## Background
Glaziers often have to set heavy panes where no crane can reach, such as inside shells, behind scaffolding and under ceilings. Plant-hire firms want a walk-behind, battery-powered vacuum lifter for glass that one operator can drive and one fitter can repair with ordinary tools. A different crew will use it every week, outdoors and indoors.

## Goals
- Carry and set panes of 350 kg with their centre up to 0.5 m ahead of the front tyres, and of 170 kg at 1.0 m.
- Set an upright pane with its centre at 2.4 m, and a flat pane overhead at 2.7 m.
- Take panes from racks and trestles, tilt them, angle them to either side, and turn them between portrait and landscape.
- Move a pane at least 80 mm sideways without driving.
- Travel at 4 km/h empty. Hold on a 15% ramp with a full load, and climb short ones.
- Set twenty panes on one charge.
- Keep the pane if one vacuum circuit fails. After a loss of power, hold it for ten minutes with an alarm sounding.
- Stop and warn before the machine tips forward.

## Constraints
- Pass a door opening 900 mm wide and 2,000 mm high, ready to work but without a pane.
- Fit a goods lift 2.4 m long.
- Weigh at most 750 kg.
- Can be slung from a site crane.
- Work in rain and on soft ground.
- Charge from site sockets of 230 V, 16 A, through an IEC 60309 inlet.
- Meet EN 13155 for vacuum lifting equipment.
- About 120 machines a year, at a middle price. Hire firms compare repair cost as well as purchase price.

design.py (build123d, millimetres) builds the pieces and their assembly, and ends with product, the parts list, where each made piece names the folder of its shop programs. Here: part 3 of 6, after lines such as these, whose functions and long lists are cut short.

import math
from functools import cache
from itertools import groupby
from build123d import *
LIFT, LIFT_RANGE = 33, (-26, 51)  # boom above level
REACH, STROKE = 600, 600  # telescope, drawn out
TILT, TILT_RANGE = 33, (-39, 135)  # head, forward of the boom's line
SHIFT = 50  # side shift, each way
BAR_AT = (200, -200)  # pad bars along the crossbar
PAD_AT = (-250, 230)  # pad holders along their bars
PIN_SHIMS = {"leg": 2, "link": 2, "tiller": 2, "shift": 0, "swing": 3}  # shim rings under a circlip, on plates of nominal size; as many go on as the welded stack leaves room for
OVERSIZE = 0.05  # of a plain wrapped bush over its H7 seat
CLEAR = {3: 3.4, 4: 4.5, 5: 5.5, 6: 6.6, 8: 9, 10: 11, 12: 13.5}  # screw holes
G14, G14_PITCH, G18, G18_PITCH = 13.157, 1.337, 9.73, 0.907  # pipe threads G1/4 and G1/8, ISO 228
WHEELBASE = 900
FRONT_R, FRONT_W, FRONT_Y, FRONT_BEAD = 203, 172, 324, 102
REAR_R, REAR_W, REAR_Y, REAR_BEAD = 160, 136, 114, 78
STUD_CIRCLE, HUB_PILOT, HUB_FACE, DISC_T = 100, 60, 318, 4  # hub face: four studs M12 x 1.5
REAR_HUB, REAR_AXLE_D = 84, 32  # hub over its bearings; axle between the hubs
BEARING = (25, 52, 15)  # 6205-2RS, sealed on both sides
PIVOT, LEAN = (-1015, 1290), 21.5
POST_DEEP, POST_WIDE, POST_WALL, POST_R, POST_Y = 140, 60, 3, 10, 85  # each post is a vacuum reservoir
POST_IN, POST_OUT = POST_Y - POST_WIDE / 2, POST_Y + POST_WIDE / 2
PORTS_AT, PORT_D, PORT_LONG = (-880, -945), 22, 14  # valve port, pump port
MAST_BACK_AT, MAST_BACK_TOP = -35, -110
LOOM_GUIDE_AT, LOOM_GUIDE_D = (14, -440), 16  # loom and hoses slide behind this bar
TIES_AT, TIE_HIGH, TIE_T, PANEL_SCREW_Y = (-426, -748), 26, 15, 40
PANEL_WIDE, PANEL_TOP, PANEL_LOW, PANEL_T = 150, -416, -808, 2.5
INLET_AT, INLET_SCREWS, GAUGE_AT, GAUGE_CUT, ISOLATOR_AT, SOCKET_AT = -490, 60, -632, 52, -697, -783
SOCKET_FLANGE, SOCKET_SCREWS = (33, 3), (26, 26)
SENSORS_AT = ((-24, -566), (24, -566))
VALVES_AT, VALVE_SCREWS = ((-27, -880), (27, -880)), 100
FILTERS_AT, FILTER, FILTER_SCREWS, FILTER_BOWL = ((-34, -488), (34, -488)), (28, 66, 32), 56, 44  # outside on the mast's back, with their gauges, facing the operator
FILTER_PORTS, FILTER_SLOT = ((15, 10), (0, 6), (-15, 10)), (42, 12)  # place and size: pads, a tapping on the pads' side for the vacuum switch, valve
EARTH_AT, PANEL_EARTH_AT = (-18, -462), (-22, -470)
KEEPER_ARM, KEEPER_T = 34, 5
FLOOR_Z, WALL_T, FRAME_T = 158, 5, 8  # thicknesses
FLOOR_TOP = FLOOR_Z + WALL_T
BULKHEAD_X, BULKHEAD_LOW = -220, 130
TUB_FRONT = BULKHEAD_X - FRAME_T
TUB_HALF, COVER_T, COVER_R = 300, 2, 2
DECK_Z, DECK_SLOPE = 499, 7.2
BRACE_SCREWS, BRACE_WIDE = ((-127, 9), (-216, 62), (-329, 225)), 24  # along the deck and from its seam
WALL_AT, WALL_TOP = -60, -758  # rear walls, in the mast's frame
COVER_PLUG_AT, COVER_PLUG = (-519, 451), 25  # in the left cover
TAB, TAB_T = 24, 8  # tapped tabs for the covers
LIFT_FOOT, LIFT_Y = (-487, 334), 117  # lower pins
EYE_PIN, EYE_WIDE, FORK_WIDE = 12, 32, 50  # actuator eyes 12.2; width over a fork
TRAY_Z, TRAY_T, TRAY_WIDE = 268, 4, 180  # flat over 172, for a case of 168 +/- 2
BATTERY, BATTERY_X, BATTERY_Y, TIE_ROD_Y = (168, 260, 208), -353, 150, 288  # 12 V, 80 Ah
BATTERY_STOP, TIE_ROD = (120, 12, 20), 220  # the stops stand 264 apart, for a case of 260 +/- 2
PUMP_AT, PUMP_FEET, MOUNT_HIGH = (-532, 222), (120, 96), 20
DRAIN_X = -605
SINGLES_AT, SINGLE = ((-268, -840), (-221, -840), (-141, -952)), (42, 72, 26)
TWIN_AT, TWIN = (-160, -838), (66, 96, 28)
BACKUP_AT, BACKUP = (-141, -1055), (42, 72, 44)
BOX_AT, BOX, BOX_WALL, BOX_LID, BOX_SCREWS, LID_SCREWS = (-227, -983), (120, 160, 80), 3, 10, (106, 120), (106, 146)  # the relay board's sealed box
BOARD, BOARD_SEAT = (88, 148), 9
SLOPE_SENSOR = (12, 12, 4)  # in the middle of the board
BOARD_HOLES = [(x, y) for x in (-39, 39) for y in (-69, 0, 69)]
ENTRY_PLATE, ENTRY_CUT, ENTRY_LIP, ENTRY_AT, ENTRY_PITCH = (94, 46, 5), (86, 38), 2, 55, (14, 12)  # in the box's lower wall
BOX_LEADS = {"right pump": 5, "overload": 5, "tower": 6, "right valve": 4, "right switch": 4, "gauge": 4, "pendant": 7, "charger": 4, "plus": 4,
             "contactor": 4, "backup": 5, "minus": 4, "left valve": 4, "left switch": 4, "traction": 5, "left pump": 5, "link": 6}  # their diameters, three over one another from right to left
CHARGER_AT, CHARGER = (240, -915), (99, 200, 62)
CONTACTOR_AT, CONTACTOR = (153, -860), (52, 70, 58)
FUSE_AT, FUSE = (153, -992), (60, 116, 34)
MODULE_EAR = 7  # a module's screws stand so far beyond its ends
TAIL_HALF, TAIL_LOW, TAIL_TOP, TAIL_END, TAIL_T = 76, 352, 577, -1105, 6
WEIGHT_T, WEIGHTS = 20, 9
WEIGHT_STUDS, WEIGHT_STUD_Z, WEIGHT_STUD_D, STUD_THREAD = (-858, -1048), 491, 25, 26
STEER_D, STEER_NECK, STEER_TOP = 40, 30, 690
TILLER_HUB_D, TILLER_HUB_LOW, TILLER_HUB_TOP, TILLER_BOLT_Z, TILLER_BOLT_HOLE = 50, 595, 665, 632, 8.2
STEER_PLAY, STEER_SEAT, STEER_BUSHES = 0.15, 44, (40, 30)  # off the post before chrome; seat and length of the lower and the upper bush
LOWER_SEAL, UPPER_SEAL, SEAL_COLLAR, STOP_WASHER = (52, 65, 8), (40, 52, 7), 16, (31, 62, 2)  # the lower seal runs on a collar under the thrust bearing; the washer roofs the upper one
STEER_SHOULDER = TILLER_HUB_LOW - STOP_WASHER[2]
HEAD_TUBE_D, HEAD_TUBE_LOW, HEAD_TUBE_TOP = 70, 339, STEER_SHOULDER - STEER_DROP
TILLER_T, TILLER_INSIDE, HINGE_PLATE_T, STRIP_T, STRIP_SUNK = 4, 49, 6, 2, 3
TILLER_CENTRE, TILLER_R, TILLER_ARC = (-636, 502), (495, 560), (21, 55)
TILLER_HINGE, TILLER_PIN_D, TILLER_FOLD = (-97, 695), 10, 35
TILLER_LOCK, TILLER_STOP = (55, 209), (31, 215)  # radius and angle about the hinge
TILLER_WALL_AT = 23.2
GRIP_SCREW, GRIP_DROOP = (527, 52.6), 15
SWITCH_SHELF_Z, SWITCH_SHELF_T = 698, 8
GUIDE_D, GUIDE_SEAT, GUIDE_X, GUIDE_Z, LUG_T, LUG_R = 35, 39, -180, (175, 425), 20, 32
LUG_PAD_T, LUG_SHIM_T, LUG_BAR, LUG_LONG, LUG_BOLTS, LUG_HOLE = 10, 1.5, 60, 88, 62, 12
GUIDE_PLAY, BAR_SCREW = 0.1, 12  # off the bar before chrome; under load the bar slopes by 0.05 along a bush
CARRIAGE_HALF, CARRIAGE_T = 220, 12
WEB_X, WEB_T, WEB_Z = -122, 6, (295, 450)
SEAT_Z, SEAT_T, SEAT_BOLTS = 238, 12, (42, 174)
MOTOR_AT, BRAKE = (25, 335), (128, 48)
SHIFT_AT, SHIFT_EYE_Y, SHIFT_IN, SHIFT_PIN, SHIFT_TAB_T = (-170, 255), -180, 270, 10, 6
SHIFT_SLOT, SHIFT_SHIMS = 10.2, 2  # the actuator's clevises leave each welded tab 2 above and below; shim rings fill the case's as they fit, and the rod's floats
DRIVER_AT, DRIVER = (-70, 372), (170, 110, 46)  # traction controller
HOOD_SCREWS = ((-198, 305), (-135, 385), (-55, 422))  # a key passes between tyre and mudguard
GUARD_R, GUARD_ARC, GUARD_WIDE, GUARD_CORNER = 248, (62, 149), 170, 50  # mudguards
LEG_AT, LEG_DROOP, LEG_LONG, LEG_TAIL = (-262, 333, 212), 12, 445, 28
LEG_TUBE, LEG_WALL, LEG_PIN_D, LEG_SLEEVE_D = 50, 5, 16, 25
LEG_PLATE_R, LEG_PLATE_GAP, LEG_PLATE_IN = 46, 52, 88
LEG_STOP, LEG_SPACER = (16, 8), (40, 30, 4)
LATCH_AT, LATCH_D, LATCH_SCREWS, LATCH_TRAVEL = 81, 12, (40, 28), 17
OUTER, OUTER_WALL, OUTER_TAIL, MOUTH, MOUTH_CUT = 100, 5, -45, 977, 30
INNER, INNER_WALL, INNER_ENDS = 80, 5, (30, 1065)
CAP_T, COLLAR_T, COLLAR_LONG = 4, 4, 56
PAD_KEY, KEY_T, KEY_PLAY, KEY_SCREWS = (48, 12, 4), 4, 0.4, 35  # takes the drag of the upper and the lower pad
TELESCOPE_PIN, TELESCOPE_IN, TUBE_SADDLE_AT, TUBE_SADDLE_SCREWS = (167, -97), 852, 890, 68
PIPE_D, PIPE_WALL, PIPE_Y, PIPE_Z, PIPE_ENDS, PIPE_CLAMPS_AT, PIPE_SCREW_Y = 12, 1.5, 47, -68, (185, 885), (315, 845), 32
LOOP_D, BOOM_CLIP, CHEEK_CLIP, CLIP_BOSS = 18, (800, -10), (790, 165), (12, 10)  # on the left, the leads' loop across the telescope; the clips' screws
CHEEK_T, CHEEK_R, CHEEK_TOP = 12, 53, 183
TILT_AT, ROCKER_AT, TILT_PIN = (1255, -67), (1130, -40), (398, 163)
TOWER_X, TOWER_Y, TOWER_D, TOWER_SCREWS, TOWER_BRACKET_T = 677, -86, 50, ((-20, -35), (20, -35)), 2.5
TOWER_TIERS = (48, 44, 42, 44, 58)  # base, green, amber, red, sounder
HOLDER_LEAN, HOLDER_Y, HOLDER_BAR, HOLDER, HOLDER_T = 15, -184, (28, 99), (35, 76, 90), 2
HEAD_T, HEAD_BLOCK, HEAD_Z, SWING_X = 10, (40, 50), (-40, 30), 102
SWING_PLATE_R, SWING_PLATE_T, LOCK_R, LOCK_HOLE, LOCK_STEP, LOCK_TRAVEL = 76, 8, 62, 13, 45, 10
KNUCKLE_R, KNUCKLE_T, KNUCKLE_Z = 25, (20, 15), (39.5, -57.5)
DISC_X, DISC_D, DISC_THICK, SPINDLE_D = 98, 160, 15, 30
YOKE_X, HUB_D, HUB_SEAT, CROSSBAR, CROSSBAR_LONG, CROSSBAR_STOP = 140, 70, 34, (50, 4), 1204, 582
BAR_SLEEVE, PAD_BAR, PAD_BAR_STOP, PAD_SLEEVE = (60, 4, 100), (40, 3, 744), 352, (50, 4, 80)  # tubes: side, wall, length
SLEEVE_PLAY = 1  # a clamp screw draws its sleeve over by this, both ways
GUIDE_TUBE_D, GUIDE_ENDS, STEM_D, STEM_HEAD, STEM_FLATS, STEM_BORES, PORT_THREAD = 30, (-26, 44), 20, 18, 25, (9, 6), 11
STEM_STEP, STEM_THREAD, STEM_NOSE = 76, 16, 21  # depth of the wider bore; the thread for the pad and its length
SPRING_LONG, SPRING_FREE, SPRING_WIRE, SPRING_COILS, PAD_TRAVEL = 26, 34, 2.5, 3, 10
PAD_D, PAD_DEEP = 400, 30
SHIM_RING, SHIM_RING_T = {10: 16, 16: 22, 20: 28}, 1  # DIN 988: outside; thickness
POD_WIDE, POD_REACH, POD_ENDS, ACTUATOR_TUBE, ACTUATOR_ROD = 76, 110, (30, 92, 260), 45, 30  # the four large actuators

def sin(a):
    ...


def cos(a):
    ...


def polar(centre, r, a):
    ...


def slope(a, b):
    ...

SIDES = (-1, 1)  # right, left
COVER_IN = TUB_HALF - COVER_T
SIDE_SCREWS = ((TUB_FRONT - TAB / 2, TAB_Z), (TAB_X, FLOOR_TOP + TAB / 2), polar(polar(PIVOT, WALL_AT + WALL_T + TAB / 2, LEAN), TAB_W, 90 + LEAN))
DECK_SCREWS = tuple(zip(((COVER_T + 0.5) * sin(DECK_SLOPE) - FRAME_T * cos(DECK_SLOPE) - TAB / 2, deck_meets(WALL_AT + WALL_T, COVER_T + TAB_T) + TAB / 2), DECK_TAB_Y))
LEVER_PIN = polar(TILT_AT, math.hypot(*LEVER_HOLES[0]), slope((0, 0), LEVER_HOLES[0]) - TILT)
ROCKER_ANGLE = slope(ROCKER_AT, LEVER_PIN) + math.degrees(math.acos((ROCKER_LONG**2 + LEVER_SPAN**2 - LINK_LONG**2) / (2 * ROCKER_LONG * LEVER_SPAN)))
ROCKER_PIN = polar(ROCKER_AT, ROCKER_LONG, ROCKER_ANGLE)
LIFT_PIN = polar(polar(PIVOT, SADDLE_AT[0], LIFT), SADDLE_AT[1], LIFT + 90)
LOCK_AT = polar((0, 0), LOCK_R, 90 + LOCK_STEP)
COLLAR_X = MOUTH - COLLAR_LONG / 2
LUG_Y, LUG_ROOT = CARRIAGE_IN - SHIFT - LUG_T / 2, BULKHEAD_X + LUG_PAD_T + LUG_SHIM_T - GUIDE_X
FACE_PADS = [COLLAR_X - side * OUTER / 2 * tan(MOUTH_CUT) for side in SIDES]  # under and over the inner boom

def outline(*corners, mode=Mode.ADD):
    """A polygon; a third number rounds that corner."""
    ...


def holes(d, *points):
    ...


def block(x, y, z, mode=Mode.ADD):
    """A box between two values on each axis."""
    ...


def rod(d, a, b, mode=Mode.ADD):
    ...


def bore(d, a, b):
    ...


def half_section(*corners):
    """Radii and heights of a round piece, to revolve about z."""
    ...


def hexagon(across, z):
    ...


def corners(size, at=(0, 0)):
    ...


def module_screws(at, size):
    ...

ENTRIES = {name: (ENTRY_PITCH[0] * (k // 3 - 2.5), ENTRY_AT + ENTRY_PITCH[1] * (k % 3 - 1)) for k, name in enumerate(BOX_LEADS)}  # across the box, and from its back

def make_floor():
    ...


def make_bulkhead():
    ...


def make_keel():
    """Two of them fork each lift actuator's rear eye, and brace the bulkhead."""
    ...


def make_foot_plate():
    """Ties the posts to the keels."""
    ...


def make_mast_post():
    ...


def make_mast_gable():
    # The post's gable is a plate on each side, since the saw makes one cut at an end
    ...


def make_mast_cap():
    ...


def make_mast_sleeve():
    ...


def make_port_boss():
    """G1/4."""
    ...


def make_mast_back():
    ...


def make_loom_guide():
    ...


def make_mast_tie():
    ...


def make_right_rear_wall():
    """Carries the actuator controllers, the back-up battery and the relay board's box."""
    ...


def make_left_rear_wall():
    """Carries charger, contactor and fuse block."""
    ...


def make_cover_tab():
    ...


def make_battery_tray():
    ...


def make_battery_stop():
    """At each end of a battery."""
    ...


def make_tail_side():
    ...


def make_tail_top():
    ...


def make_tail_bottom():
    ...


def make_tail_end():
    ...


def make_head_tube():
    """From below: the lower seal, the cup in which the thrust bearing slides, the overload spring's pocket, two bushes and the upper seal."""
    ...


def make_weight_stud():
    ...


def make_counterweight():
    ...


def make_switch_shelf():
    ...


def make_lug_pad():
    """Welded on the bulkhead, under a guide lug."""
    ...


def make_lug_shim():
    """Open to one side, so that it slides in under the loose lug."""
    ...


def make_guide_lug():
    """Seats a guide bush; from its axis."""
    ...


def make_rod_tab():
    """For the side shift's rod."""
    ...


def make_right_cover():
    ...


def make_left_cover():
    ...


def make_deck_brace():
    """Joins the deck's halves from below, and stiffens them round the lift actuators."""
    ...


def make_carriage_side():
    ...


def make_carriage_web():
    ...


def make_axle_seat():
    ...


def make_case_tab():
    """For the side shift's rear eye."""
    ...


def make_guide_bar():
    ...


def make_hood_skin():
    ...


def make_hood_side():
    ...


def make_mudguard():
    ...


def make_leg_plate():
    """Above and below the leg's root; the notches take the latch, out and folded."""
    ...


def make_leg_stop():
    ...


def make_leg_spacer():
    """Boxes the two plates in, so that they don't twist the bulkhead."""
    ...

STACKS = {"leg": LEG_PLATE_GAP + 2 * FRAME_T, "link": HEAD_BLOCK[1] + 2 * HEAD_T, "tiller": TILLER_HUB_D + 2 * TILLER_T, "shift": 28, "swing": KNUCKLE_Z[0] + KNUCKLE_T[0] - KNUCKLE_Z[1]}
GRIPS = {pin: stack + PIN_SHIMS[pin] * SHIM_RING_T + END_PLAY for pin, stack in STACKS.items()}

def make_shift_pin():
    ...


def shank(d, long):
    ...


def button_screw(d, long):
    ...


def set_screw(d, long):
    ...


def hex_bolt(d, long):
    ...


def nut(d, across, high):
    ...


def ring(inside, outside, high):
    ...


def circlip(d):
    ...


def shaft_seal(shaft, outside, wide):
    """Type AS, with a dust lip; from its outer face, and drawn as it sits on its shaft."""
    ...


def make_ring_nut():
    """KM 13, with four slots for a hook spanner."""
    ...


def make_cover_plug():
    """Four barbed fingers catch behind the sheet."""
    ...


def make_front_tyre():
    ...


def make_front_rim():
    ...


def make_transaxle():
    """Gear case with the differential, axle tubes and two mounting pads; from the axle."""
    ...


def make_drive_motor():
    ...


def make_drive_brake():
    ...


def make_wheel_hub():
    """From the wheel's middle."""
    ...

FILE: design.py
def actuator_tube(end):
    with BuildPart() as tube:
        with BuildSketch(Plane.XY.offset(POD_ENDS[1])):
            RectangleRounded(ACTUATOR_TUBE, ACTUATOR_TUBE, 9)
            with PolarLocations(ACTUATOR_TUBE / 2 + 11.2, 4):
                with Locations((0, -6), (0, 6)):
                    Circle(12, mode=Mode.SUBTRACT)
        extrude(amount=end - POD_ENDS[1] - 10)
        with BuildSketch(Plane.XY.offset(end - 10)):
            RectangleRounded(ACTUATOR_TUBE + 2, ACTUATOR_TUBE + 2, 9)
        extrude(amount=10)
        chamfer(tube.edges().group_by(Axis.Z)[-1], 3)
        bore(ACTUATOR_ROD + 0.2, (0, 0, 0), (0, 0, end))
    return tube.part


def actuator_rod(long, turned, pin=EYE_PIN):
    """From its pin."""
    with BuildPart() as stick:
        rod(ACTUATOR_ROD, (0, 0, POD_ENDS[1] + 8 - long), (0, 0, 15))
        chamfer(stick.edges().group_by(Axis.Z)[-1], 2)
        with Locations(Rot(0, 0, 90 * turned)):
            with Locations((0, -19, 0), (0, 19, 0)):
                Box(40, 10, 44, mode=Mode.SUBTRACT)
            Cylinder(pin / 2 + 0.1, 40, rotation=(90, 0, 0), mode=Mode.SUBTRACT)
    return stick.part


def make_shift_case():
    with BuildPart() as case:
        with BuildSketch(Plane.XY.offset(18)):
            with Locations((-23, 0)):
                SlotCenterToCenter(46, 52)
        extrude(amount=45)
        with BuildSketch(Plane.XZ):
            outline((-14, 18), (-14, -14, 13), (14, -14, 13), (14, 18))
            holes(SHIFT_PIN + 0.2, (0, 0))
        extrude(amount=14, both=True)
        block((-20, 20), (-SHIFT_SLOT / 2, SHIFT_SLOT / 2), (-16, 12), Mode.SUBTRACT)
        rod(42, (-46, 0, 63), (-46, 0, 155))
        rod(38, (0, 0, 63), (0, 0, SHIFT_IN - 22))
        bore(25.3, (0, 0, 61), (0, 0, SHIFT_IN))
    return case.part


def make_shift_rod():
    with BuildPart() as stick:
        rod(25, (0, 0, 63 - SHIFT_IN), (0, 0, 12.5))
        chamfer(stick.edges().group_by(Axis.Z)[-1], 2)
        block((-14, 14), (-14, 14), (-13, 12.5))
        bore(SHIFT_PIN + 0.2, (0, -20, 0), (0, 20, 0))
        block((-20, 20), (-SHIFT_SLOT / 2, SHIFT_SLOT / 2), (-10.5, 13), Mode.SUBTRACT)
    return stick.part


GRIP_ROWS = ((-14, 62, 70, 4), (25, 88, 68, 11), (60, 150, 70, 15), (100, 190, 74, 17), (130, 128, 82, 16), (160, 90, 88, 12), (205, 90, 92, 10), (252, 86, 84, 8))  # along, wide, high, middle
GRIP_AXIS = (195, 13)
GRIP_THREAD = polar(polar((0, 0), sum(TILLER_R) / 2, GRIP_DROOP - 90), GRIP_SCREW[0], 90 + GRIP_DROOP + TILLER_ARC[1] - GRIP_SCREW[1])
KEY_PAD_AT, GRIP_SWITCHES_AT, GRIP_SWITCH = (152, 0, 52), [(92, side * 68, 30) for side in SIDES], (25, 13)


def make_tiller_head():
    """Body and both grips, from the arm's end; its spigot fills the arm's end."""
    root, (x, z) = Rot(0, -GRIP_DROOP, 0), GRIP_AXIS
    with BuildPart() as grip:
        with BuildLine() as path:
            loop = [(42, 16, 4), (104, 204, -16), (x, 180, z)]
            FilletPolyline(*loop, *[(a, -b, c) for a, b, c in loop[::-1]], radius=42)
        with BuildSketch(Plane(path.line @ 0, z_dir=path.line % 0)):
            Circle(15)
        sweep(path=path.line)
    with BuildPart() as head:
        for along, wide, high, middle in GRIP_ROWS:
            with BuildSketch(Plane.YZ.offset(along)):
                half = [(26, middle - high / 2, 8), (wide / 2, middle - 0.12 * high, 8), (wide / 2, middle + 0.2 * high, 8), (27, middle + high / 2, 14)]
                outline(*half, *[(-c[0], *c[1:]) for c in half[::-1]])
        loft(ruled=True)
        with Locations(KEY_PAD_AT):
            Box(64, 48, 30, align=(Align.CENTER, Align.CENTER, Align.MIN), mode=Mode.SUBTRACT)
        with Locations(*GRIP_SWITCHES_AT):
            Box(GRIP_SWITCH[0] + 1, GRIP_SWITCH[1] + 1, 30, align=(Align.CENTER, Align.CENTER, Align.MIN), mode=Mode.SUBTRACT)
        split(bisect_by=Plane((0, 0, 0), z_dir=(cos(GRIP_DROOP), 0, sin(GRIP_DROOP))))
        add([grip.part, root * Solid.make_box(36, TILLER_INSIDE, 52, Plane((-36, -TILLER_INSIDE / 2, -26)))])
        bore(6, (GRIP_THREAD[0], -30, GRIP_THREAD[1]), (GRIP_THREAD[0], 30, GRIP_THREAD[1]))
    return head.part


def make_throttle():
    """A drum on the grip, with a thumb paddle toward the operator."""
    with BuildPart() as throttle:
        revolve(half_section((15.1, -13), (33, -13, 4), (33, 13, 4), (15.1, 13)), Axis.Z)
        with BuildSketch():
            outline((24, 6), (52, 16, 4), (48, 30, 4), (14, 26))
        extrude(amount=12, both=True)
    return throttle.part


def make_belly_button():
    with BuildPart() as button:
        with BuildSketch(Plane.XZ):
            outline((0, -38), (12, -36, 6), (19, 0, 60), (12, 38, 6), (0, 40))
        extrude(amount=36, both=True)
    return button.part


def make_key_pad():
    with BuildPart() as keys:
        with BuildSketch():
            RectangleRounded(63, 47, 4)
        extrude(amount=6)
        rod(20, (14, 0, 6), (14, 0, 14))
    return keys.part


def make_grip_switch():
    """A rocker on each wing of the tiller head: drive on and off, fast and slow."""
    half = GRIP_SWITCH[0] / 2
    with BuildPart() as switch:
        with BuildSketch(Plane.XZ):
            outline((-half, 0), (half, 0), (half, 12, 1), (0, 11, 20), (-half, 16, 1))
        extrude(amount=GRIP_SWITCH[1] / 2, both=True)
    return switch.part


def make_pendant():
    """From its front face and lower end; the keys face the operator."""
    with BuildPart() as pendant:
        with BuildSketch(Plane.XY):
            with Locations((-14, 0)):
                RectangleRounded(28, 68, 5)
        extrude(amount=174)
        block((-6, 0), (-26, 26), (112, 166), Mode.SUBTRACT)
        block((-6, 0), (-14, 14), (138, 166))  # hook
        rod(12, (-14, 0, -30), (-14, 0, 0))
        for y, z in [(y, z) for y in (-15, 15) for z in range(20, 96, 25)] + [(0, 120)]:  # the axis keys, and the grip key over them
            block((-28, -27), (y - 11, y + 11), (z - 9, z + 9), Mode.SUBTRACT)
        for side in SIDES:  # a release key sunk in each flank
            bore(14, (-14, side * 32, 120), (-14, side * 34, 120))
    return pendant.part


def make_tower_base():
    with BuildPart() as base:
        revolve(half_section((5, -14), (10, -14), (10, 0), (21, 0), (22, 10), (TOWER_D / 2, 14), (TOWER_D / 2, TOWER_TIERS[0]), (0, TOWER_TIERS[0]), (0, 6), (5, 6)), Axis.Z)
    return base.part


def tower_tier(high):
    r = TOWER_D / 2
    with BuildPart() as tier:
        revolve(half_section((0, 0), (r - 1, 0), (r, 1), (r, 11), (r - 1, 12), (r, 13), (r, high - 1), (r - 1, high), (0, high)), Axis.Z)
    return tier.part


def make_sounder():
    high = TOWER_TIERS[-1]
    with BuildPart() as sounder:
        add(tower_tier(high))
        with Locations((0, 0, high - 20)):
            with PolarLocations(TOWER_D / 2, 4, 45):
                Box(10, 24, 8, mode=Mode.SUBTRACT)
    return sounder.part


def make_inlet_base():
    with BuildPart() as base:
        with BuildSketch():
            RectangleRounded(70, 88, 6)
        extrude(amount=32)
        for side in SIDES:
            bore(4, (0, side * INLET_SCREWS / 2, 0), (0, side * INLET_SCREWS / 2, 12))
    return base.part


def make_inlet():
    """IEC 60309, 230 V, 16 A: its mouth looks down."""
    mouth = Vector(0, -cos(22), sin(22))
    with BuildPart() as inlet:
        with BuildSketch(Plane.YZ):
            outline((44, 0), (44, 12, 4), (-14, 52, 5), (-44, 14, 3), (-44, 0))
        extrude(amount=33, both=True)
        root = Vector(0, -14, 25)
        rod(47, root, root + mouth * 72)
        bore(43, root + mouth * 40, root + mouth * 72)
        for a in (30, 150, 270):
            seat = root + Vector(cos(a), sin(a) * sin(22), sin(a) * cos(22)) * 8.75
            rod(5, seat + mouth * 39, seat + mouth * 68)
    return inlet.part


def make_vacuum_switch():
    with BuildPart() as switch:
        with BuildSketch():
            RectangleRounded(36, 36, 3)
        extrude(amount=14)
        block((-12, 12), (-4, 13), (13, 14), Mode.SUBTRACT)  # display
        rod(20, (0, 0, -18), (0, 0, 0))
    return switch.part


def make_battery_gauge():
    with BuildPart() as gauge:
        revolve(half_section((0, 4), (25, 4), (26, 6), (29, 6), (31, 0), (GAUGE_CUT / 2, 0), (GAUGE_CUT / 2, -36), (0, -36)), Axis.Z)
    return gauge.part


def make_isolator():
    with BuildPart() as switch:
        revolve(half_section((0, 12), (9, 12), (10, 3), (15, 3), (15, 0), (10, 0), (10, -40), (0, -40)), Axis.Z)
        bore(8.2, (0, 0, 0), (0, 0, 12))
        block((-6, 6), (-1.7, 1.7), (0.8, 4.2), Mode.SUBTRACT)
    return switch.part


def make_isolator_key():
    with BuildPart() as key:
        with BuildSketch(Plane.XZ):
            outline((-5, 0), (5, 0), (5, 8), (44, 10, 3), (44, 22, 5), (-12, 24, 5), (-12, 8))
        extrude(amount=2.5, both=True)
        rod(8, (0, 0, -11), (0, 0, 2))
        block((-5.5, 5.5), (-1.5, 1.5), (-11, -8))  # its bayonet keeps it in while it is on
    return key.part


def make_pendant_socket():
    """With the pendant's plug in it."""
    with BuildPart() as socket:
        with BuildSketch():
            RectangleRounded(SOCKET_FLANGE[0], SOCKET_FLANGE[0], 3)
            holes(CLEAR[3], *corners(SOCKET_SCREWS))
        extrude(amount=SOCKET_FLANGE[1])
        revolve(half_section((0, 44), (11, 44), (15, 38), (15, 14), (13, 14), (13, 0), (10, 0), (10, -16), (0, -16)), Axis.Z)
    return socket.part


def make_overload_switch():
    """From the shelf's underside."""
    with BuildPart() as switch:
        rod(16, (0, 0, -6), (0, 0, 42))
        with BuildSketch(Plane.XY.offset(42)):
            RectangleRounded(38, 30, 4)
        extrude(amount=66)
        rod(14, (0, 0, 108), (0, 0, 118))
        bore(8.1, (0, 0, -6), (0, 0, 20))
    return switch.part


def make_switch_plunger():
    """From the post's top. The switch's nuts are set so that it opens half way through the tail's lift."""
    with BuildPart() as plunger:
        revolve(half_section((0, 0), (3, 0), (4, 1), (4, 26), (0, 26)), Axis.Z)
    return plunger.part


def module(size, ribs=0):
    """A potted unit with an ear at each end."""
    wide, long, high = size
    with BuildPart() as unit:
        with BuildSketch():
            RectangleRounded(wide, long, 3)
        extrude(amount=high)
        with BuildSketch():
            RectangleRounded(min(wide - 6, 40), long + 4 * MODULE_EAR - 2, 4)
            holes(CLEAR[4], *module_screws((0, 0), size))
        extrude(amount=3)
        if ribs:
            with Locations((0, 0, high)):
                with GridLocations(wide / (ribs + 1), 0, ribs, 1):
                    Box(4, long - 40, 12, mode=Mode.SUBTRACT)
    return unit.part


VALVE = (40, VALVE_SCREWS - 2 * MODULE_EAR, 34)
VALVE_PORTS = (-30, -8)  # reservoir, filter


def make_release_valve():
    with BuildPart() as valve:
        add(module(VALVE))
        for y in VALVE_PORTS:
            rod(10, (0, y, VALVE[2]), (0, y, VALVE[2] + 8))
    return valve.part


def make_line_filter():
    """Its hose ports reach through the mast's back. G1/8 on top, on the pads' side, takes the gauge."""
    wide, long, high = FILTER
    with BuildPart() as head:
        with BuildSketch():
            RectangleRounded(wide, long, 3)
        extrude(amount=high)
        for y, d in FILTER_PORTS:
            rod(d, (0, y, 0), (0, y, -WALL_T - 8))
        for side in SIDES:
            bore(4, (0, side * FILTER_SCREWS / 2, 0), (0, side * FILTER_SCREWS / 2, 9))
        bore(G18, (0, long / 2, high / 2), (0, long / 2 - 11, high / 2))
    return head.part


def make_filter_bowl():
    """Clear, with a drain cock; from the filter's underside."""
    r = FILTER[0] / 2
    with BuildPart() as bowl:
        revolve(half_section((r - 2, 0), (r, 0), (r, FILTER_BOWL, 10), (4, FILTER_BOWL), (4, FILTER_BOWL + 10), (0, FILTER_BOWL + 10), (0, FILTER_BOWL - 2), (r - 2, FILTER_BOWL - 2, 8)), Axis.Z)
    return bowl.part


DIAL_D, DIAL_AT, DIAL_BACK, DIAL_FRONT, DIAL_SUNK, DIAL_PIN = 39, 26, 9.5, 16.5, 5, 2  # Bourdon gauge 40, from its thread's shoulder and axis; it faces -y
DIAL = Plane((0, 0, DIAL_AT), x_dir=(1, 0, 0), z_dir=(0, -1, 0))


def make_gauge_stem():
    with BuildPart() as stem:
        block((-7, 7), (-7, 7), (0, DIAL_AT))
        bore(DIAL_D - 2, (0, -DIAL_FRONT, DIAL_AT), (0, DIAL_BACK, DIAL_AT))
        revolve(shank(G18, 8), Axis.Z)
        rod(4, (0, 0, 0), (0, 0, -10))
        bore(2, (0, 0, 0), (0, 0, -10))
    return stem.part


def make_gauge_case():
    r, face = DIAL_D / 2, DIAL_FRONT - DIAL_SUNK
    with BuildPart() as case:
        with BuildSketch(Plane(DIAL.origin, x_dir=(1, 0, 0), z_dir=(0, 0, -1))):
            outline((0, -DIAL_BACK), (r - 1, -DIAL_BACK, 2), (r - 1, face - 1), (r, face - 1), (r, DIAL_FRONT, 0.9), (r - 2.5, DIAL_FRONT), (r - 2.5, face), (0, face))
        revolve(axis=Axis(DIAL.origin, DIAL.z_dir))
        with BuildSketch(DIAL.offset(face)):
            Circle(DIAL_PIN / 2)
        extrude(amount=2)
    return case.part


def make_gauge_dial():
    with BuildPart() as dial:
        with BuildSketch(DIAL.offset(DIAL_FRONT - DIAL_SUNK)):
            Circle(DIAL_D / 2 - 2.6)
            holes(DIAL_PIN + 0.2, (0, 0))
            with PolarLocations(14.4, 11, -45, 270, endpoint=True):
                Rectangle(2.4, 0.5, mode=Mode.SUBTRACT)
        extrude(amount=0.5)
    return dial.part

def make_gauge_pointer():
    with BuildPart() as pointer:
        with BuildSketch(DIAL.offset(DIAL_FRONT - DIAL_SUNK + 0.5)):
            Circle(2.5)
            with Locations(Rot(0, 0, -135)):
                Polygon((-1, -5), (1, -5), (0.2, 14), (-0.2, 14), align=None)
            holes(DIAL_PIN, (0, 0))
        extrude(amount=1)
    return pointer.part


def make_gauge_window():
    with BuildPart() as window:
        with BuildSketch(DIAL.offset(DIAL_FRONT)):
            Circle(DIAL_D / 2 - 2.5)
        extrude(amount=-2)
    return window.part


def box_shell(high):
    """Open toward +z, with a post in each corner for the screws, which lie outside the gasket."""
    (wide, long, _), post = BOX, (BOX[0] - BOX_SCREWS[0], (BOX[1] - BOX_SCREWS[1]) / 2 + 6)
    with BuildPart() as shell:
        with BuildSketch():
            RectangleRounded(wide, long, 5)
        extrude(amount=high)
        with BuildSketch(Plane.XY.offset(BOX_WALL)):
            Rectangle(wide - 2 * BOX_WALL, long - 2 * BOX_WALL)
            with Locations(*corners((wide, long))):
                RectangleRounded(2 * post[0], 2 * post[1], 4, mode=Mode.SUBTRACT)
        extrude(amount=high, mode=Mode.SUBTRACT)
    return shell.part


def make_board_box():
    """With threaded inserts for the board and the lid."""
    high = BOX[2]
    with BuildPart() as box:
        add(box_shell(high))
        for x, y in BOARD_HOLES:
            rod(7, (x, y, 0), (x, y, BOARD_SEAT))
            bore(3, (x, y, BOX_WALL), (x, y, BOARD_SEAT))
        for x, y in corners(BOX_SCREWS):
            bore(CLEAR[4], (x, y, 0), (x, y, high))
            bore(8, (x, y, BOX_WALL), (x, y, high))
        for x, y in corners(LID_SCREWS):
            bore(4, (x, y, high - 8), (x, y, high))
        with Locations((0, -BOX[1] / 2, ENTRY_AT)):
            Box(ENTRY_CUT[0], 2 * BOX_WALL, ENTRY_CUT[1], mode=Mode.SUBTRACT)
    return box.part


def make_box_lid():
    """From its outer face."""
    with BuildPart() as lid:
        add(box_shell(BOX_LID))
        for x, y in corners(LID_SCREWS):
            bore(CLEAR[4], (x, y, 0), (x, y, BOX_LID))
    return lid.part


def make_entry_plate():
    """Each lead is pushed through a membrane of its own, which seals and grips it; in the box's frame."""
    wall = Plane((0, -BOX[1] / 2, ENTRY_AT), x_dir=(1, 0, 0), z_dir=(0, -1, 0))
    with BuildPart() as plate:
        with BuildSketch(wall):
            RectangleRounded(*ENTRY_PLATE[:2], 4)
        extrude(amount=ENTRY_PLATE[2])
        with BuildSketch(wall):
            Rectangle(*ENTRY_CUT)
        extrude(amount=-BOX_WALL)
        with BuildSketch(wall.offset(-BOX_WALL)):  # the lip that springs out behind the wall
            Rectangle(*[size + 2 * ENTRY_LIP for size in ENTRY_CUT])
        extrude(amount=-ENTRY_LIP)
        for name, (x, z) in ENTRIES.items():
            bore(BOX_LEADS[name], (x, -BOX[1], z), (x, 0, z))
    return plate.part


def make_slope_sensor():
    with BuildPart() as sensor:
        Box(*SLOPE_SENSOR, align=(Align.CENTER, Align.CENTER, Align.MIN))
    return sensor.part


TERMINAL = (-58, 100)


def make_battery():
    with BuildPart() as battery:
        with BuildSketch():
            RectangleRounded(*BATTERY[:2], 6)
        extrude(amount=BATTERY[2])
        fillet(battery.edges().group_by(Axis.Z)[0], 1)
        for side in SIDES:
            rod(18, (TERMINAL[0], side * TERMINAL[1], BATTERY[2]), (TERMINAL[0], side * TERMINAL[1], BATTERY[2] + 16))
    return battery.part


def make_pump():
    with BuildPart() as pump:
        with BuildSketch():
            RectangleRounded(PUMP_FEET[0] + 20, PUMP_FEET[1] + 20, 10)
            holes(CLEAR[6], *corners(PUMP_FEET))
        extrude(amount=3)
        rod(64, (-78, 0, 36), (20, 0, 36))
        block((20, 76), (-32, 32), (3, 72))
        rod(58, (48, 0, 72), (48, 0, 98))
        rod(10, (48, 0, 98), (48, 0, 112))
    return pump.part


def make_pump_mount():
    with BuildPart() as mount:
        revolve(half_section((0, 6), (3, 6), (3, 0), (10, 0), (10, MOUNT_HIGH), (3, MOUNT_HIGH), (3, MOUNT_HIGH + 18), (0, MOUNT_HIGH + 18)), Axis.Z)
    return mount.part


def port_fitting():
    """Check valve or plain elbow: G1/4 below, a hose port toward +x."""
    with BuildPart() as fitting:
        rod(G14, (0, 0, -9), (0, 0, 0))
        extrude(hexagon(17, 0), 7)
        rod(17, (0, 0, 7), (0, 0, 28))
        rod(9, (0, 0, 19), (18, 0, 19))
        bore(5, (0, 0, -9), (0, 0, 21.5))
        bore(5, (0, 0, 19), (18, 0, 19))
    return fitting.part


def make_drain_plug():
    with BuildPart() as plug:
        revolve(half_section((0, -9), (G14 / 2, -9), (G14 / 2, 0), (9, 0), (9, 3), (0, 3)), Axis.Z)
        extrude(hexagon(6, -2), 5, mode=Mode.SUBTRACT)
    return plug.part


HOSE_END = 30


def make_hose_end():
    with BuildPart() as end:
        rod(G14, (0, 0, -8), (0, 0, 0))
        extrude(hexagon(17, 0), 7)
        rod(13, (0, 0, 7), (0, 0, HOSE_END))
        bore(5, (0, 0, -8), (0, 0, HOSE_END))
    return end.part


def make_pipe_coupling():
    """Compression coupling; the pipe ends at z = 0."""
    with BuildPart() as coupling:
        extrude(hexagon(17, -12), 14)
        rod(14, (0, 0, 2), (0, 0, 40))
        extrude(hexagon(16, 8), 8)
        bore(PIPE_D, (0, 0, -12), (0, 0, 0))
        bore(6, (0, 0, 0), (0, 0, 40))
    return coupling.part


def make_pipe_clamp():
    """From its screw on the boom's underside; the pipe lies toward +y."""
    y, z = PIPE_Y - PIPE_SCREW_Y, -OUTER / 2 - PIPE_Z
    with BuildPart() as clamp:
        with BuildSketch(Plane.YZ):
            outline((-7, 0), (y + 9, 0, 3), (y + 9, z + 9, 5), (y - 8, z + 9, 3), (y - 8, 7), (-7, 7))
            holes(PIPE_D, (y, z))
        extrude(amount=15, both=True)
        bore(CLEAR[5], (0, 0, 0), (0, 0, 7))
    return clamp.part


def make_ring_terminal():
    with BuildPart() as terminal:
        add(ring(5.3, 10, 1))
        block((-2, 2), (-10, -4), (0, 1))
        rod(5, (0, -8, 2.5), (0, -18, 2.5))
    return terminal.part


def make_pad_plate():
    with BuildPart() as plate:
        revolve(half_section((STEM_THREAD / 2, 0), (19, 0), (21, 8), (PAD_D / 2 - 53, 8), (PAD_D / 2 - 53, 14), (12, 14), (12, STEM_NOSE + 1), (STEM_THREAD / 2, STEM_NOSE + 1)), Axis.Z)
    return plate.part


def make_pad():
    """Sealing lip round a field of ridges that keep the pane flat; channels lead to the port."""
    r, floor = PAD_D / 2, PAD_DEEP - 5
    ridges = [(inner, floor + k % 2) for k, inner in enumerate(range(PAD_D // 2 - 24, 17, -6))]
    with BuildPart() as pad:
        revolve(half_section((12, 14), (r - 18, 14), (r - 12, 22), (r, PAD_DEEP - 2), (r, PAD_DEEP), (r - 4, PAD_DEEP), (r - 18, floor + 2), (r - 19, floor), *ridges, (12, floor - 1)), Axis.Z)
        with BuildSketch(*[Plane.YZ.rotated((0, 0, a)).offset(26) for a in range(7, 360, 30)]):
            outline((0, floor - 0.4), (6, floor + 1.6), (-6, floor + 1.6))
        extrude(amount=PAD_D // 2 - 49, mode=Mode.SUBTRACT)
    return pad.part


# ======== Frames ========
X, Y, Z = Vector(1, 0, 0), Vector(0, 1, 0), Vector(0, 0, 1)


def at(x, y, z, up=Z, along=None):
    """A place whose z axis points up that way."""
    return Plane((x, y, z), x_dir=along or (Y if abs(Vector(up).X) > 0.9 else X), z_dir=up).location


def side_view(p, y=0, angle=0):
    return Pos(p[0], y, p[1]) * Rot(0, -angle, 0)


def across(p, y, way):
    """On a pin through the point p of the side view, looking left or right."""
    return at(p[0], y, p[1], Y * way)


def on_mast(depth, x=0, y=0):
    """A plane parallel to the mast's front: x to the left, y up the mast."""
    return MAST * at(depth, x, y, X)


FLIP = Rot(180, 0, 0)
DECK = side_view((BULKHEAD_X, DECK_Z), 0, -DECK_SLOPE)
MAST = side_view(PIVOT, 0, LEAN)
WALL, PANEL, MAST_INSIDE = on_mast(WALL_AT + WALL_T), on_mast(POST_DEEP / 2 + PANEL_T), on_mast(MAST_BACK_AT + WALL_T)
WEB = at(WEB_X + WEB_T, 0, 0, X)
STEER = Pos(-WHEELBASE, 0, 0)
GRIP = STEER * side_view(polar(TILLER_CENTRE, sum(TILLER_R) / 2, TILLER_ARC[1]), 0, TILLER_ARC[1] - 90) * Rot(0, 0, 180)
TILLER_WALL = STEER * side_view(polar(TILLER_CENTRE, sum(TILLER_R) / 2, TILLER_WALL_AT), 0, TILLER_WALL_AT) * Pos(0, 0, -WALL_T / 2)
GRIP_BODY = GRIP * Rot(0, GRIP_DROOP, 0)
FRONT_WHEELS = [at(0, side * FRONT_Y, FRONT_R, Y * side, X * -side) for side in SIDES]
REAR_WHEELS = [STEER * at(0, side * REAR_Y, REAR_R, Y * side) for side in SIDES]
LEGS = [at(LEG_AT[0], side * LEG_AT[1], LEG_AT[2], (0, side * sin(LEG_DROOP), cos(LEG_DROOP)), (0, side * cos(LEG_DROOP), -sin(LEG_DROOP))) for side in SIDES]
LEG_ROOTS = [LEGS[0], LEGS[1] * FLIP]
ROLLER_FORKS = [leg * Pos(LEG_LONG, 0, 0) * Rot(0, -LEG_DROOP, 0) for leg in LEGS]
LATCHES = [leg * Pos(LATCH_AT, 0, LEG_TUBE / 2) for leg in LEGS]
SHIFT_CASE = at(SHIFT_AT[0], SHIFT_EYE_Y, SHIFT_AT[1], Y, -X)
SHIFT_ROD = SHIFT_CASE * Pos(0, 0, SHIFT_IN + SHIFT)
HOLDER_FRAME = side_view(PIVOT, HOLDER_Y, -HOLDER_LEAN) * Pos(-HOLDER_BAR[0] / 2 - HOLDER_T, 0, 7 - HOLDER[2])
PENDANT_FRAME = HOLDER_FRAME * Pos(0, 0, HOLDER_T)
BOOM = side_view(PIVOT, 0, LIFT)
ARM = BOOM * Pos(REACH, 0, 0)
LIFT_LONG = math.dist(LIFT_FOOT, LIFT_PIN)
LIFT_CASES = [side_view(LIFT_FOOT, side * LIFT_Y, slope(LIFT_FOOT, LIFT_PIN) - 90) * Rot(0, 0, 90 * side) for side in SIDES]
TELESCOPE_CASE = BOOM * side_view(TELESCOPE_PIN) * at(0, 0, 0, X, Z)
TELESCOPE_EYE = (TELESCOPE_PIN[0] + TELESCOPE_IN, TELESCOPE_PIN[1])
TILT_LONG = math.dist(TILT_PIN, ROCKER_PIN)
TILT_CASE = ARM * side_view(TILT_PIN, 0, slope(TILT_PIN, ROCKER_PIN)) * at(0, 0, 0, X, -Z)
ROCKER = ARM * side_view(ROCKER_AT, 0, ROCKER_ANGLE)
LINK = ARM * side_view(ROCKER_PIN, 0, slope(ROCKER_PIN, LEVER_PIN))
TOWER_BRACKET = ARM * Pos(TOWER_X, -INNER / 2 - CHEEK_T, CHEEK_TOP)
TOWER = ARM * Pos(TOWER_X, TOWER_Y, CHEEK_TOP)
HEAD = ARM * side_view(TILT_AT, 0, -TILT)
KNUCKLE = HEAD * Pos(SWING_X, 0, 0)
YOKE = KNUCKLE * Pos(YOKE_X, 0, 0)
BAR_SLEEVES = [YOKE * Pos(-SLEEVE_PLAY, -SLEEVE_PLAY, z) for z in BAR_AT]
PAD_BARS = [YOKE * at((BAR_SLEEVE[0] + PAD_BAR[0]) / 2 - SLEEVE_PLAY, 0, z, Y * side) for z, side in zip(BAR_AT, SIDES)]
PAD_SLEEVES = [bar * Pos(-SLEEVE_PLAY, -SLEEVE_PLAY, side * y) for bar, side in zip(PAD_BARS, SIDES) for y in PAD_AT]
STEMS = [place * at(0, (PAD_SLEEVE[0] + GUIDE_TUBE_D) / 2, 0, X) for place in PAD_SLEEVES]
PADS = [stem * Pos(0, 0, GUIDE_ENDS[1] + SPRING_LONG) for stem in STEMS]
CORNER = at(0, 0, 0, (-1, -1, 0), Z)
CLAMPS = [(place * CORNER, BAR_SLEEVE, CROSSBAR) for place in BAR_SLEEVES] + [(place * CORNER, PAD_SLEEVE, PAD_BAR) for place in PAD_SLEEVES]
SWING_LOCK = KNUCKLE * at(LOCK_R, 0, KNUCKLE_Z[0] + KNUCKLE_T[0], Z, -Y)
LOCK_LUG = YOKE * at(-CROSSBAR[0] / 2, *LOCK_AT, X)
TURN_LOCK = LOCK_LUG * Pos(0, 0, KNUCKLE_T[0]) * Rot(0, 0, 90)
TILLER_PLUNGER = STEER * across(polar(TILLER_HINGE, *TILLER_LOCK), -TILLER_HUB_D / 2 - TILLER_T, -1)
PUMPS = [Pos(PUMP_AT[0], side * PUMP_AT[1], FLOOR_TOP + MOUNT_HIGH) for side in SIDES]
BATTERIES = [Pos(BATTERY_X, side * BATTERY_Y, TRAY_Z + TRAY_T) for side in SIDES]
PORTS = [[on_mast(POST_DEEP / 2 - POST_WALL, side * POST_Y, w) for side in SIDES] for w in PORTS_AT]
DRAINS = [at(DRAIN_X, side * POST_Y, FLOOR_TOP, -Z) for side in SIDES]
FILTERS = [on_mast(MAST_BACK_AT, *p) * Rot(0, 180, 0) for p in FILTERS_AT]
VACUUM_GAUGES = [place * Pos(0, FILTER[1] / 2, FILTER[2] / 2) * Rot(-90, 0, 0) for place in FILTERS]
BOARD_BOX = WALL * Pos(*BOX_AT)
MOUTH_PADS = [BOOM * at(x, 0, side * (OUTER / 2 - OUTER_WALL), Z * -side, Y) for side, x in zip(SIDES, FACE_PADS)]  # below, above, right, left
MOUTH_PADS += [BOOM * at(COLLAR_X, side * (OUTER / 2 - OUTER_WALL), 0, Y * -side, (-sin(MOUTH_CUT), 0, cos(MOUTH_CUT))) for side in SIDES]
CLIP_BOSSES = [BOOM * across(BOOM_CLIP, OUTER / 2, 1), ARM * across(CHEEK_CLIP, INNER / 2 + CHEEK_T, 1)]
SPINDLE = KNUCKLE * at(DISC_X, 0, 0, X)
PANEL_EARTH = PANEL * Pos(*PANEL_EARTH_AT) * Rot(0, 180, 0)

PLACES = {}


def placed(name, piece, *places):
    """Copies of a piece; their places are kept for the product's data."""
    PLACES[name] = places
    return [place * piece for place in places]


if __name__ == "__main__":
    leg_pins = [leg * Pos(0, 0, STACKS["leg"] / 2) for leg in LEGS]
    link_pins = [ARM * across(p, -STACKS["link"] / 2, -1) for p in (ROCKER_PIN, LEVER_PIN)]
    tab_rings = [Pos(*SHIFT_CASE.position) * face * Pos(0, 0, SHIFT_TAB_T / 2 + k * SHIM_RING_T) for face in (Pos(), FLIP) for k in range(SHIFT_SHIMS)]
    shift_pins = [Pos(*eye.position) * Pos(0, 0, STACKS["shift"] / 2) for eye in (SHIFT_CASE, SHIFT_ROD)]
    tiller_pins = [STEER * across(p, -STACKS["tiller"] / 2, -1) for p in (TILLER_HINGE, polar(TILLER_HINGE, *TILLER_STOP))]
    swing_pin = KNUCKLE * Pos(0, 0, KNUCKLE_Z[0] + KNUCKLE_T[0])
    shim_rings = {pin: [p * Pos(0, 0, -STACKS[pin] - k * SHIM_RING_T) * FLIP for p in pins for k in range(PIN_SHIMS[pin])] for pin, pins in (("leg", leg_pins), ("link", link_pins), ("tiller", tiller_pins), ("swing", [swing_pin]))}
    cover_screws = [across(p, side * TUB_HALF, side) for side in SIDES for p in SIDE_SCREWS], [DECK * Pos(x, side * y, 0) for side in SIDES for x, y in DECK_SCREWS]
    key_screws = [pad * Pos(side * KEY_SCREWS / 2, 0, -OUTER_WALL - COLLAR_T) * FLIP for pad in MOUTH_PADS[:2] for side in SIDES]
    tabs = [across(p, side * COVER_IN, side) * Rot(0, 0, -side * LEAN * (k == 2)) for side in SIDES for k, p in enumerate(SIDE_SCREWS)] + [p * Pos(0, 0, -COVER_T) for p in cover_screws[1]]
    keeper = across(PIVOT, POST_OUT + TAB_T, 1)
    weight_bolts = [across((x, WEIGHT_STUD_Z), side * (TAIL_HALF + WEIGHTS * WEIGHT_T), side) for side in SIDES for x in WEIGHT_STUDS]
    lugs = [across((GUIDE_X, z), side * LUG_Y, side) for z in GUIDE_Z for side in SIDES]
    lug_pads = [at(BULKHEAD_X, side * LUG_Y, z, X, Y * side) for z in GUIDE_Z for side in SIDES]
    lug_bolts = [pad * Pos(0, side * LUG_BOLTS / 2, LUG_PAD_T + LUG_SHIM_T + LUG_BAR) for pad in lug_pads for side in SIDES]
    eye_pins = [across(LIFT_FOOT, side * (LIFT_Y + FORK_WIDE / 2), side) for side in SIDES] + [BOOM * across(TELESCOPE_PIN, -FORK_WIDE / 2, -1), ARM * across(TELESCOPE_EYE, -FORK_WIDE / 2, -1)]
    pivots = [ARM * across(p, side * (INNER / 2 + CHEEK_T + 0.1), side) for p in (ROCKER_AT, TILT_AT) for side in SIDES]
    tilt_washers = [ARM * across(TILT_PIN, side * (INNER / 2 + CHEEK_T + 0.1), side) for side in SIDES]
    end_stops = [YOKE * at(0, -CROSSBAR[0] / 2, end * CROSSBAR_STOP, -Y) for end in (1, -1)], [bar * at(0, -PAD_BAR[0] / 2, end * PAD_BAR_STOP, -Y) for bar in PAD_BARS for end in SIDES]
    pump_feet = [pump * Pos(x, y, 0) for pump in PUMPS for x, y in corners(PUMP_FEET)]
    modules = [(WALL, p, SINGLE) for p in SINGLES_AT] + [(WALL, TWIN_AT, TWIN), (WALL, CHARGER_AT, CHARGER), (WALL, CONTACTOR_AT, CONTACTOR), (WALL, FUSE_AT, FUSE), (WEB, DRIVER_AT, DRIVER)]
    modules += [(MAST_INSIDE, p, VALVE) for p in VALVES_AT] + [(WALL, BACKUP_AT, BACKUP)]
    panel_parts = [PANEL * Pos(*p) for p in (*SENSORS_AT, (0, ISOLATOR_AT), (0, SOCKET_AT))]
    rear_bearings = [wheel * Pos(0, 0, z) for wheel in REAR_WHEELS for z in (-REAR_HUB / 2, REAR_HUB / 2 - BEARING[2])]
    pipe_clamps = [BOOM * at(x, side * PIPE_SCREW_Y, -OUTER / 2, -Z, X * -side) for side in SIDES for x in PIPE_CLAMPS_AT]
    tiers = [TOWER * Pos(0, 0, sum(TOWER_TIERS[:k])) for k in range(5)]
    motor = across(MOTOR_AT, -50, 1) * Rot(0, 0, 180)

    assembly = Compound(children=[
        *placed("Floor", make_floor(), Pos(0, 0, FLOOR_Z)),  # Floor
        *placed("Bulkhead", make_bulkhead(), Pos(BULKHEAD_X, 0, 0)),  # Bulkhead
        *placed("Keel", make_keel(), *[Pos(0, side * (LIFT_Y + k * (FORK_WIDE - FRAME_T) / 2), 0) for k in SIDES for side in SIDES]),  # Keel
        *placed("Foot plate", make_foot_plate(), on_mast(POST_DEEP / 2)),  # Foot plate
        *placed("Mast post", make_mast_post(), *[MAST * Pos(0, side * POST_Y, 0) for side in SIDES]),  # Mast post
        *placed("Mast gable", make_mast_gable(), *[post * Pos(0, side * (POST_WIDE - POST_WALL) / 2, 0) for post in PLACES["Mast post"] for side in SIDES]),  # Mast gable
        *placed("Mast cap", make_mast_cap(), *PLACES["Mast post"]),  # Mast cap
        *placed("Mast sleeve", make_mast_sleeve(), *[across(PIVOT, side * POST_IN, side) for side in SIDES]),  # Mast sleeve
        *placed("Port boss", make_port_boss(), *PORTS[0], *PORTS[1], *DRAINS),  # Port boss
        *placed("Mast back", make_mast_back(), on_mast(MAST_BACK_AT)),  # Mast back
        *placed("Loom guide", make_loom_guide(), MAST * across(LOOM_GUIDE_AT, 0, 1)),  # Loom guide
        *placed("Mast tie", make_mast_tie(), *[on_mast(POST_DEEP / 2, 0, w) for w in TIES_AT]),  # Mast tie
        *placed("Right rear wall", make_right_rear_wall(), on_mast(WALL_AT)),  # Right rear wall
        *placed("Left rear wall", make_left_rear_wall(), on_mast(WALL_AT)),  # Left rear wall
        *placed("Cover tab", make_cover_tab(), *tabs, keeper * Pos(KEEPER_ARM, 0, 0)),  # Cover tab
        *placed("Battery tray", make_battery_tray(), Pos(0, 0, TRAY_Z)),  # Battery tray
        *placed("Battery stop", make_battery_stop(), *[Pos(BATTERY_X, side * y, TRAY_Z + TRAY_T + BATTERY_STOP[2] / 2) for side in SIDES for y in (TIE_ROD_Y, 2 * BATTERY_Y - TIE_ROD_Y)]),  # Battery stop
        *placed("Tail side", make_tail_side(), *[Pos(0, side * (TAIL_HALF - TAIL_T / 2), 0) for side in SIDES]),  # Tail side
        *placed("Tail bottom", make_tail_bottom(), STEER * Pos(0, 0, TAIL_LOW)),  # Tail bottom
        *placed("Tail top", make_tail_top(), STEER * Pos(0, 0, TAIL_TOP - FRAME_T)),  # Tail top
        *placed("Tail end", make_tail_end(), Pos(TAIL_END, 0, 0)),  # Tail end
        *placed("Head tube", make_head_tube(), STEER * Pos(0, 0, HEAD_TUBE_LOW)),  # Head tube
        *placed("Ring nut", make_ring_nut(), STEER * Pos(0, 0, TAIL_TOP)),  # Ring nut
        *placed("Weight stud", make_weight_stud(), *[p * Pos(0, 0, -WEIGHTS * WEIGHT_T - TAIL_T) for p in weight_bolts]),  # Weight stud
        *placed("Switch shelf", make_switch_shelf(), STEER * Pos(0, 0, SWITCH_SHELF_Z)),  # Switch shelf
        *placed("Lug pad", make_lug_pad(), *lug_pads),  # Lug pad
        *placed("Lug shim", make_lug_shim(), *[p * Pos(0, 0, LUG_PAD_T) for p in lug_pads]),  # Lug shim
        *placed("Guide lug", make_guide_lug(), *lugs),  # Guide lug
        *placed("Lug washer", ring(10.5, 20, 2), *lug_bolts),  # Lug washer
        *placed("Lug bolt", hex_bolt(10, 80), *[p * Pos(0, 0, 2) for p in lug_bolts]),  # Lug bolt
        *placed("Rod tab", make_rod_tab(), Pos(*SHIFT_ROD.position) * Pos(0, 0, -SHIFT_TAB_T / 2)),  # Rod tab
        *placed("Leg plate", make_leg_plate(), *[root * Pos(0, 0, k * side * -(LEG_PLATE_GAP + FRAME_T) / 2) for root, side in zip(LEG_ROOTS, SIDES) for k in SIDES]),  # Leg plate
        *placed("Leg stop", make_leg_stop(), *[root * Rot(0, 0, a) * Pos(LEG_PLATE_R - 0.5 - LEG_STOP[0] / 2, k * (LEG_TUBE + LEG_STOP[1]) / 2) for root in LEG_ROOTS for a, k in ((0, 1), (-90, -1))]),  # Leg stop
        *placed("Leg spacer", make_leg_spacer(), *[root * Pos(2 + LEG_SPACER[0] / 2 - LEG_PLATE_IN, (TUB_FRONT - LEG_AT[0]) / 2) for root in LEG_ROOTS]),  # Leg spacer
        *placed("Counterweight", make_counterweight(), *[Pos(0, side * (TAIL_HALF + (k + 0.5) * WEIGHT_T), 0) for k in range(WEIGHTS) for side in SIDES]),  # Counterweight
        *placed("Weight washer", ring(13, 35, 5), *weight_bolts),  # Weight washer
        *placed("Weight bolt", hex_bolt(12, 30), *[p * Pos(0, 0, 5) for p in weight_bolts]),  # Weight bolt
        *placed("Right cover", make_right_cover(), DECK),  # Right cover
        *placed("Left cover", make_left_cover(), DECK),  # Left cover
        *placed("Cover plug", make_cover_plug(), across(COVER_PLUG_AT, TUB_HALF, 1)),  # Cover plug
        *placed("Cover screw", button_screw(6, 10), *cover_screws[0], *cover_screws[1]),  # Cover screw
        *placed("Deck brace", make_deck_brace(), DECK * Pos(0, 0, -COVER_T - WALL_T)),  # Deck brace
        *placed("Brace screw", button_screw(6, 8), *[DECK * Pos(x, side * y, 0) for side in SIDES for x, y in BRACE_SCREWS]),  # Brace screw
        *placed("Guide bush", ring(GUIDE_D, GUIDE_SEAT + OVERSIZE, LUG_T), *[p * Pos(0, 0, -LUG_T / 2) for p in lugs]),  # Guide bush
        *placed("Carriage side", make_carriage_side(), *[Pos(0, side * (CARRIAGE_HALF - CARRIAGE_T / 2), 0) for side in SIDES]),  # Carriage side
        *placed("Carriage web", make_carriage_web(), WEB * Pos(0, 0, -WEB_T)),  # Carriage web
        *placed("Axle seat", make_axle_seat(), *[Pos(0, side * SEAT_BOLTS[1], SEAT_Z) * Rot(0, 0, 90 - 90 * side) for side in SIDES]),  # Axle seat
        *placed("Case tab", make_case_tab(), Pos(*SHIFT_CASE.position) * Pos(0, 0, -SHIFT_TAB_T / 2)),  # Case tab
        *placed("Guide bar", make_guide_bar(), *[across((GUIDE_X, z), 0, -1) for z in GUIDE_Z]),  # Guide bar
        *placed("Bar screw", set_screw(6, BAR_SCREW), *[at(GUIDE_X, side * (CARRIAGE_HALF - CARRIAGE_T / 2), z + k * ((GUIDE_D - GUIDE_PLAY) / 2 + BAR_SCREW), Z * k) for z, k in zip(GUIDE_Z, SIDES) for side in SIDES]),  # Bar screw
        *placed("Shift actuator", make_shift_case(), SHIFT_CASE),  # Shift actuator
        *placed("Shift rod", make_shift_rod(), SHIFT_ROD),  # Shift rod
        *placed("Shift pin", make_shift_pin(), *shift_pins),  # Shift pin
        *placed("Circlip 10", circlip(10), *[p * Pos(0, 0, -GRIPS["shift"]) * FLIP for p in shift_pins], *[p * Pos(0, 0, -GRIPS["tiller"]) * FLIP for p in tiller_pins]),  # Circlip 10
        *placed("Transaxle", make_transaxle(), Pos(0, 0, FRONT_R)),  # Transaxle
        *placed("Drive motor", make_drive_motor(), motor),  # Drive motor
        *placed("Drive brake", make_drive_brake(), motor * Pos(0, 0, 156)),  # Drive brake
        *placed("Wheel hub", make_wheel_hub(), *FRONT_WHEELS),  # Wheel hub
        *placed("Axle bolt", hex_bolt(12, 35), *[Pos(x, y, SEAT_Z + SEAT_T) for x, y in corners((2 * SEAT_BOLTS[0], 2 * SEAT_BOLTS[1]))]),  # Axle bolt
        *placed("Hood skin", make_hood_skin(), Pos()),  # Hood skin
        *placed("Hood side", make_hood_side(), *[Pos(0, side * (CARRIAGE_HALF + COVER_T / 2), 0) for side in SIDES]),  # Hood side
        *placed("Mudguard", make_mudguard(), *[side_view((0, FRONT_R), side * (CARRIAGE_HALF + COVER_T), sum(GUARD_ARC) / 2 - 90) * Rot(0, 0, 90 + 90 * side) for side in SIDES]),  # Mudguard
        *placed("Hood screw", button_screw(6, 12), *[across(p, side * (CARRIAGE_HALF + COVER_T), side) for side in SIDES for p in HOOD_SCREWS]),  # Hood screw
        *placed("Front rim", make_front_rim(), *FRONT_WHEELS),  # Front rim
        *placed("Front tyre", make_front_tyre(), *FRONT_WHEELS),  # Front tyre
        *placed("Wheel nut", nut(12, 18, 10.8), *[wheel * Pos(*polar((0, 0), STUD_CIRCLE / 2, a), HUB_FACE - FRONT_Y + DISC_T) for wheel in FRONT_WHEELS for a in range(45, 360, 90)]),  # Wheel nut

        *placed("Stop washer", ring(*STOP_WASHER), STEER * Pos(0, 0, STEER_SHOULDER)),  # Stop washer
        *placed("Upper steering seal", shaft_seal(STEER_D - STEER_PLAY, *UPPER_SEAL[1:]), STEER * Pos(0, 0, HEAD_TUBE_TOP) * FLIP),  # Upper steering seal
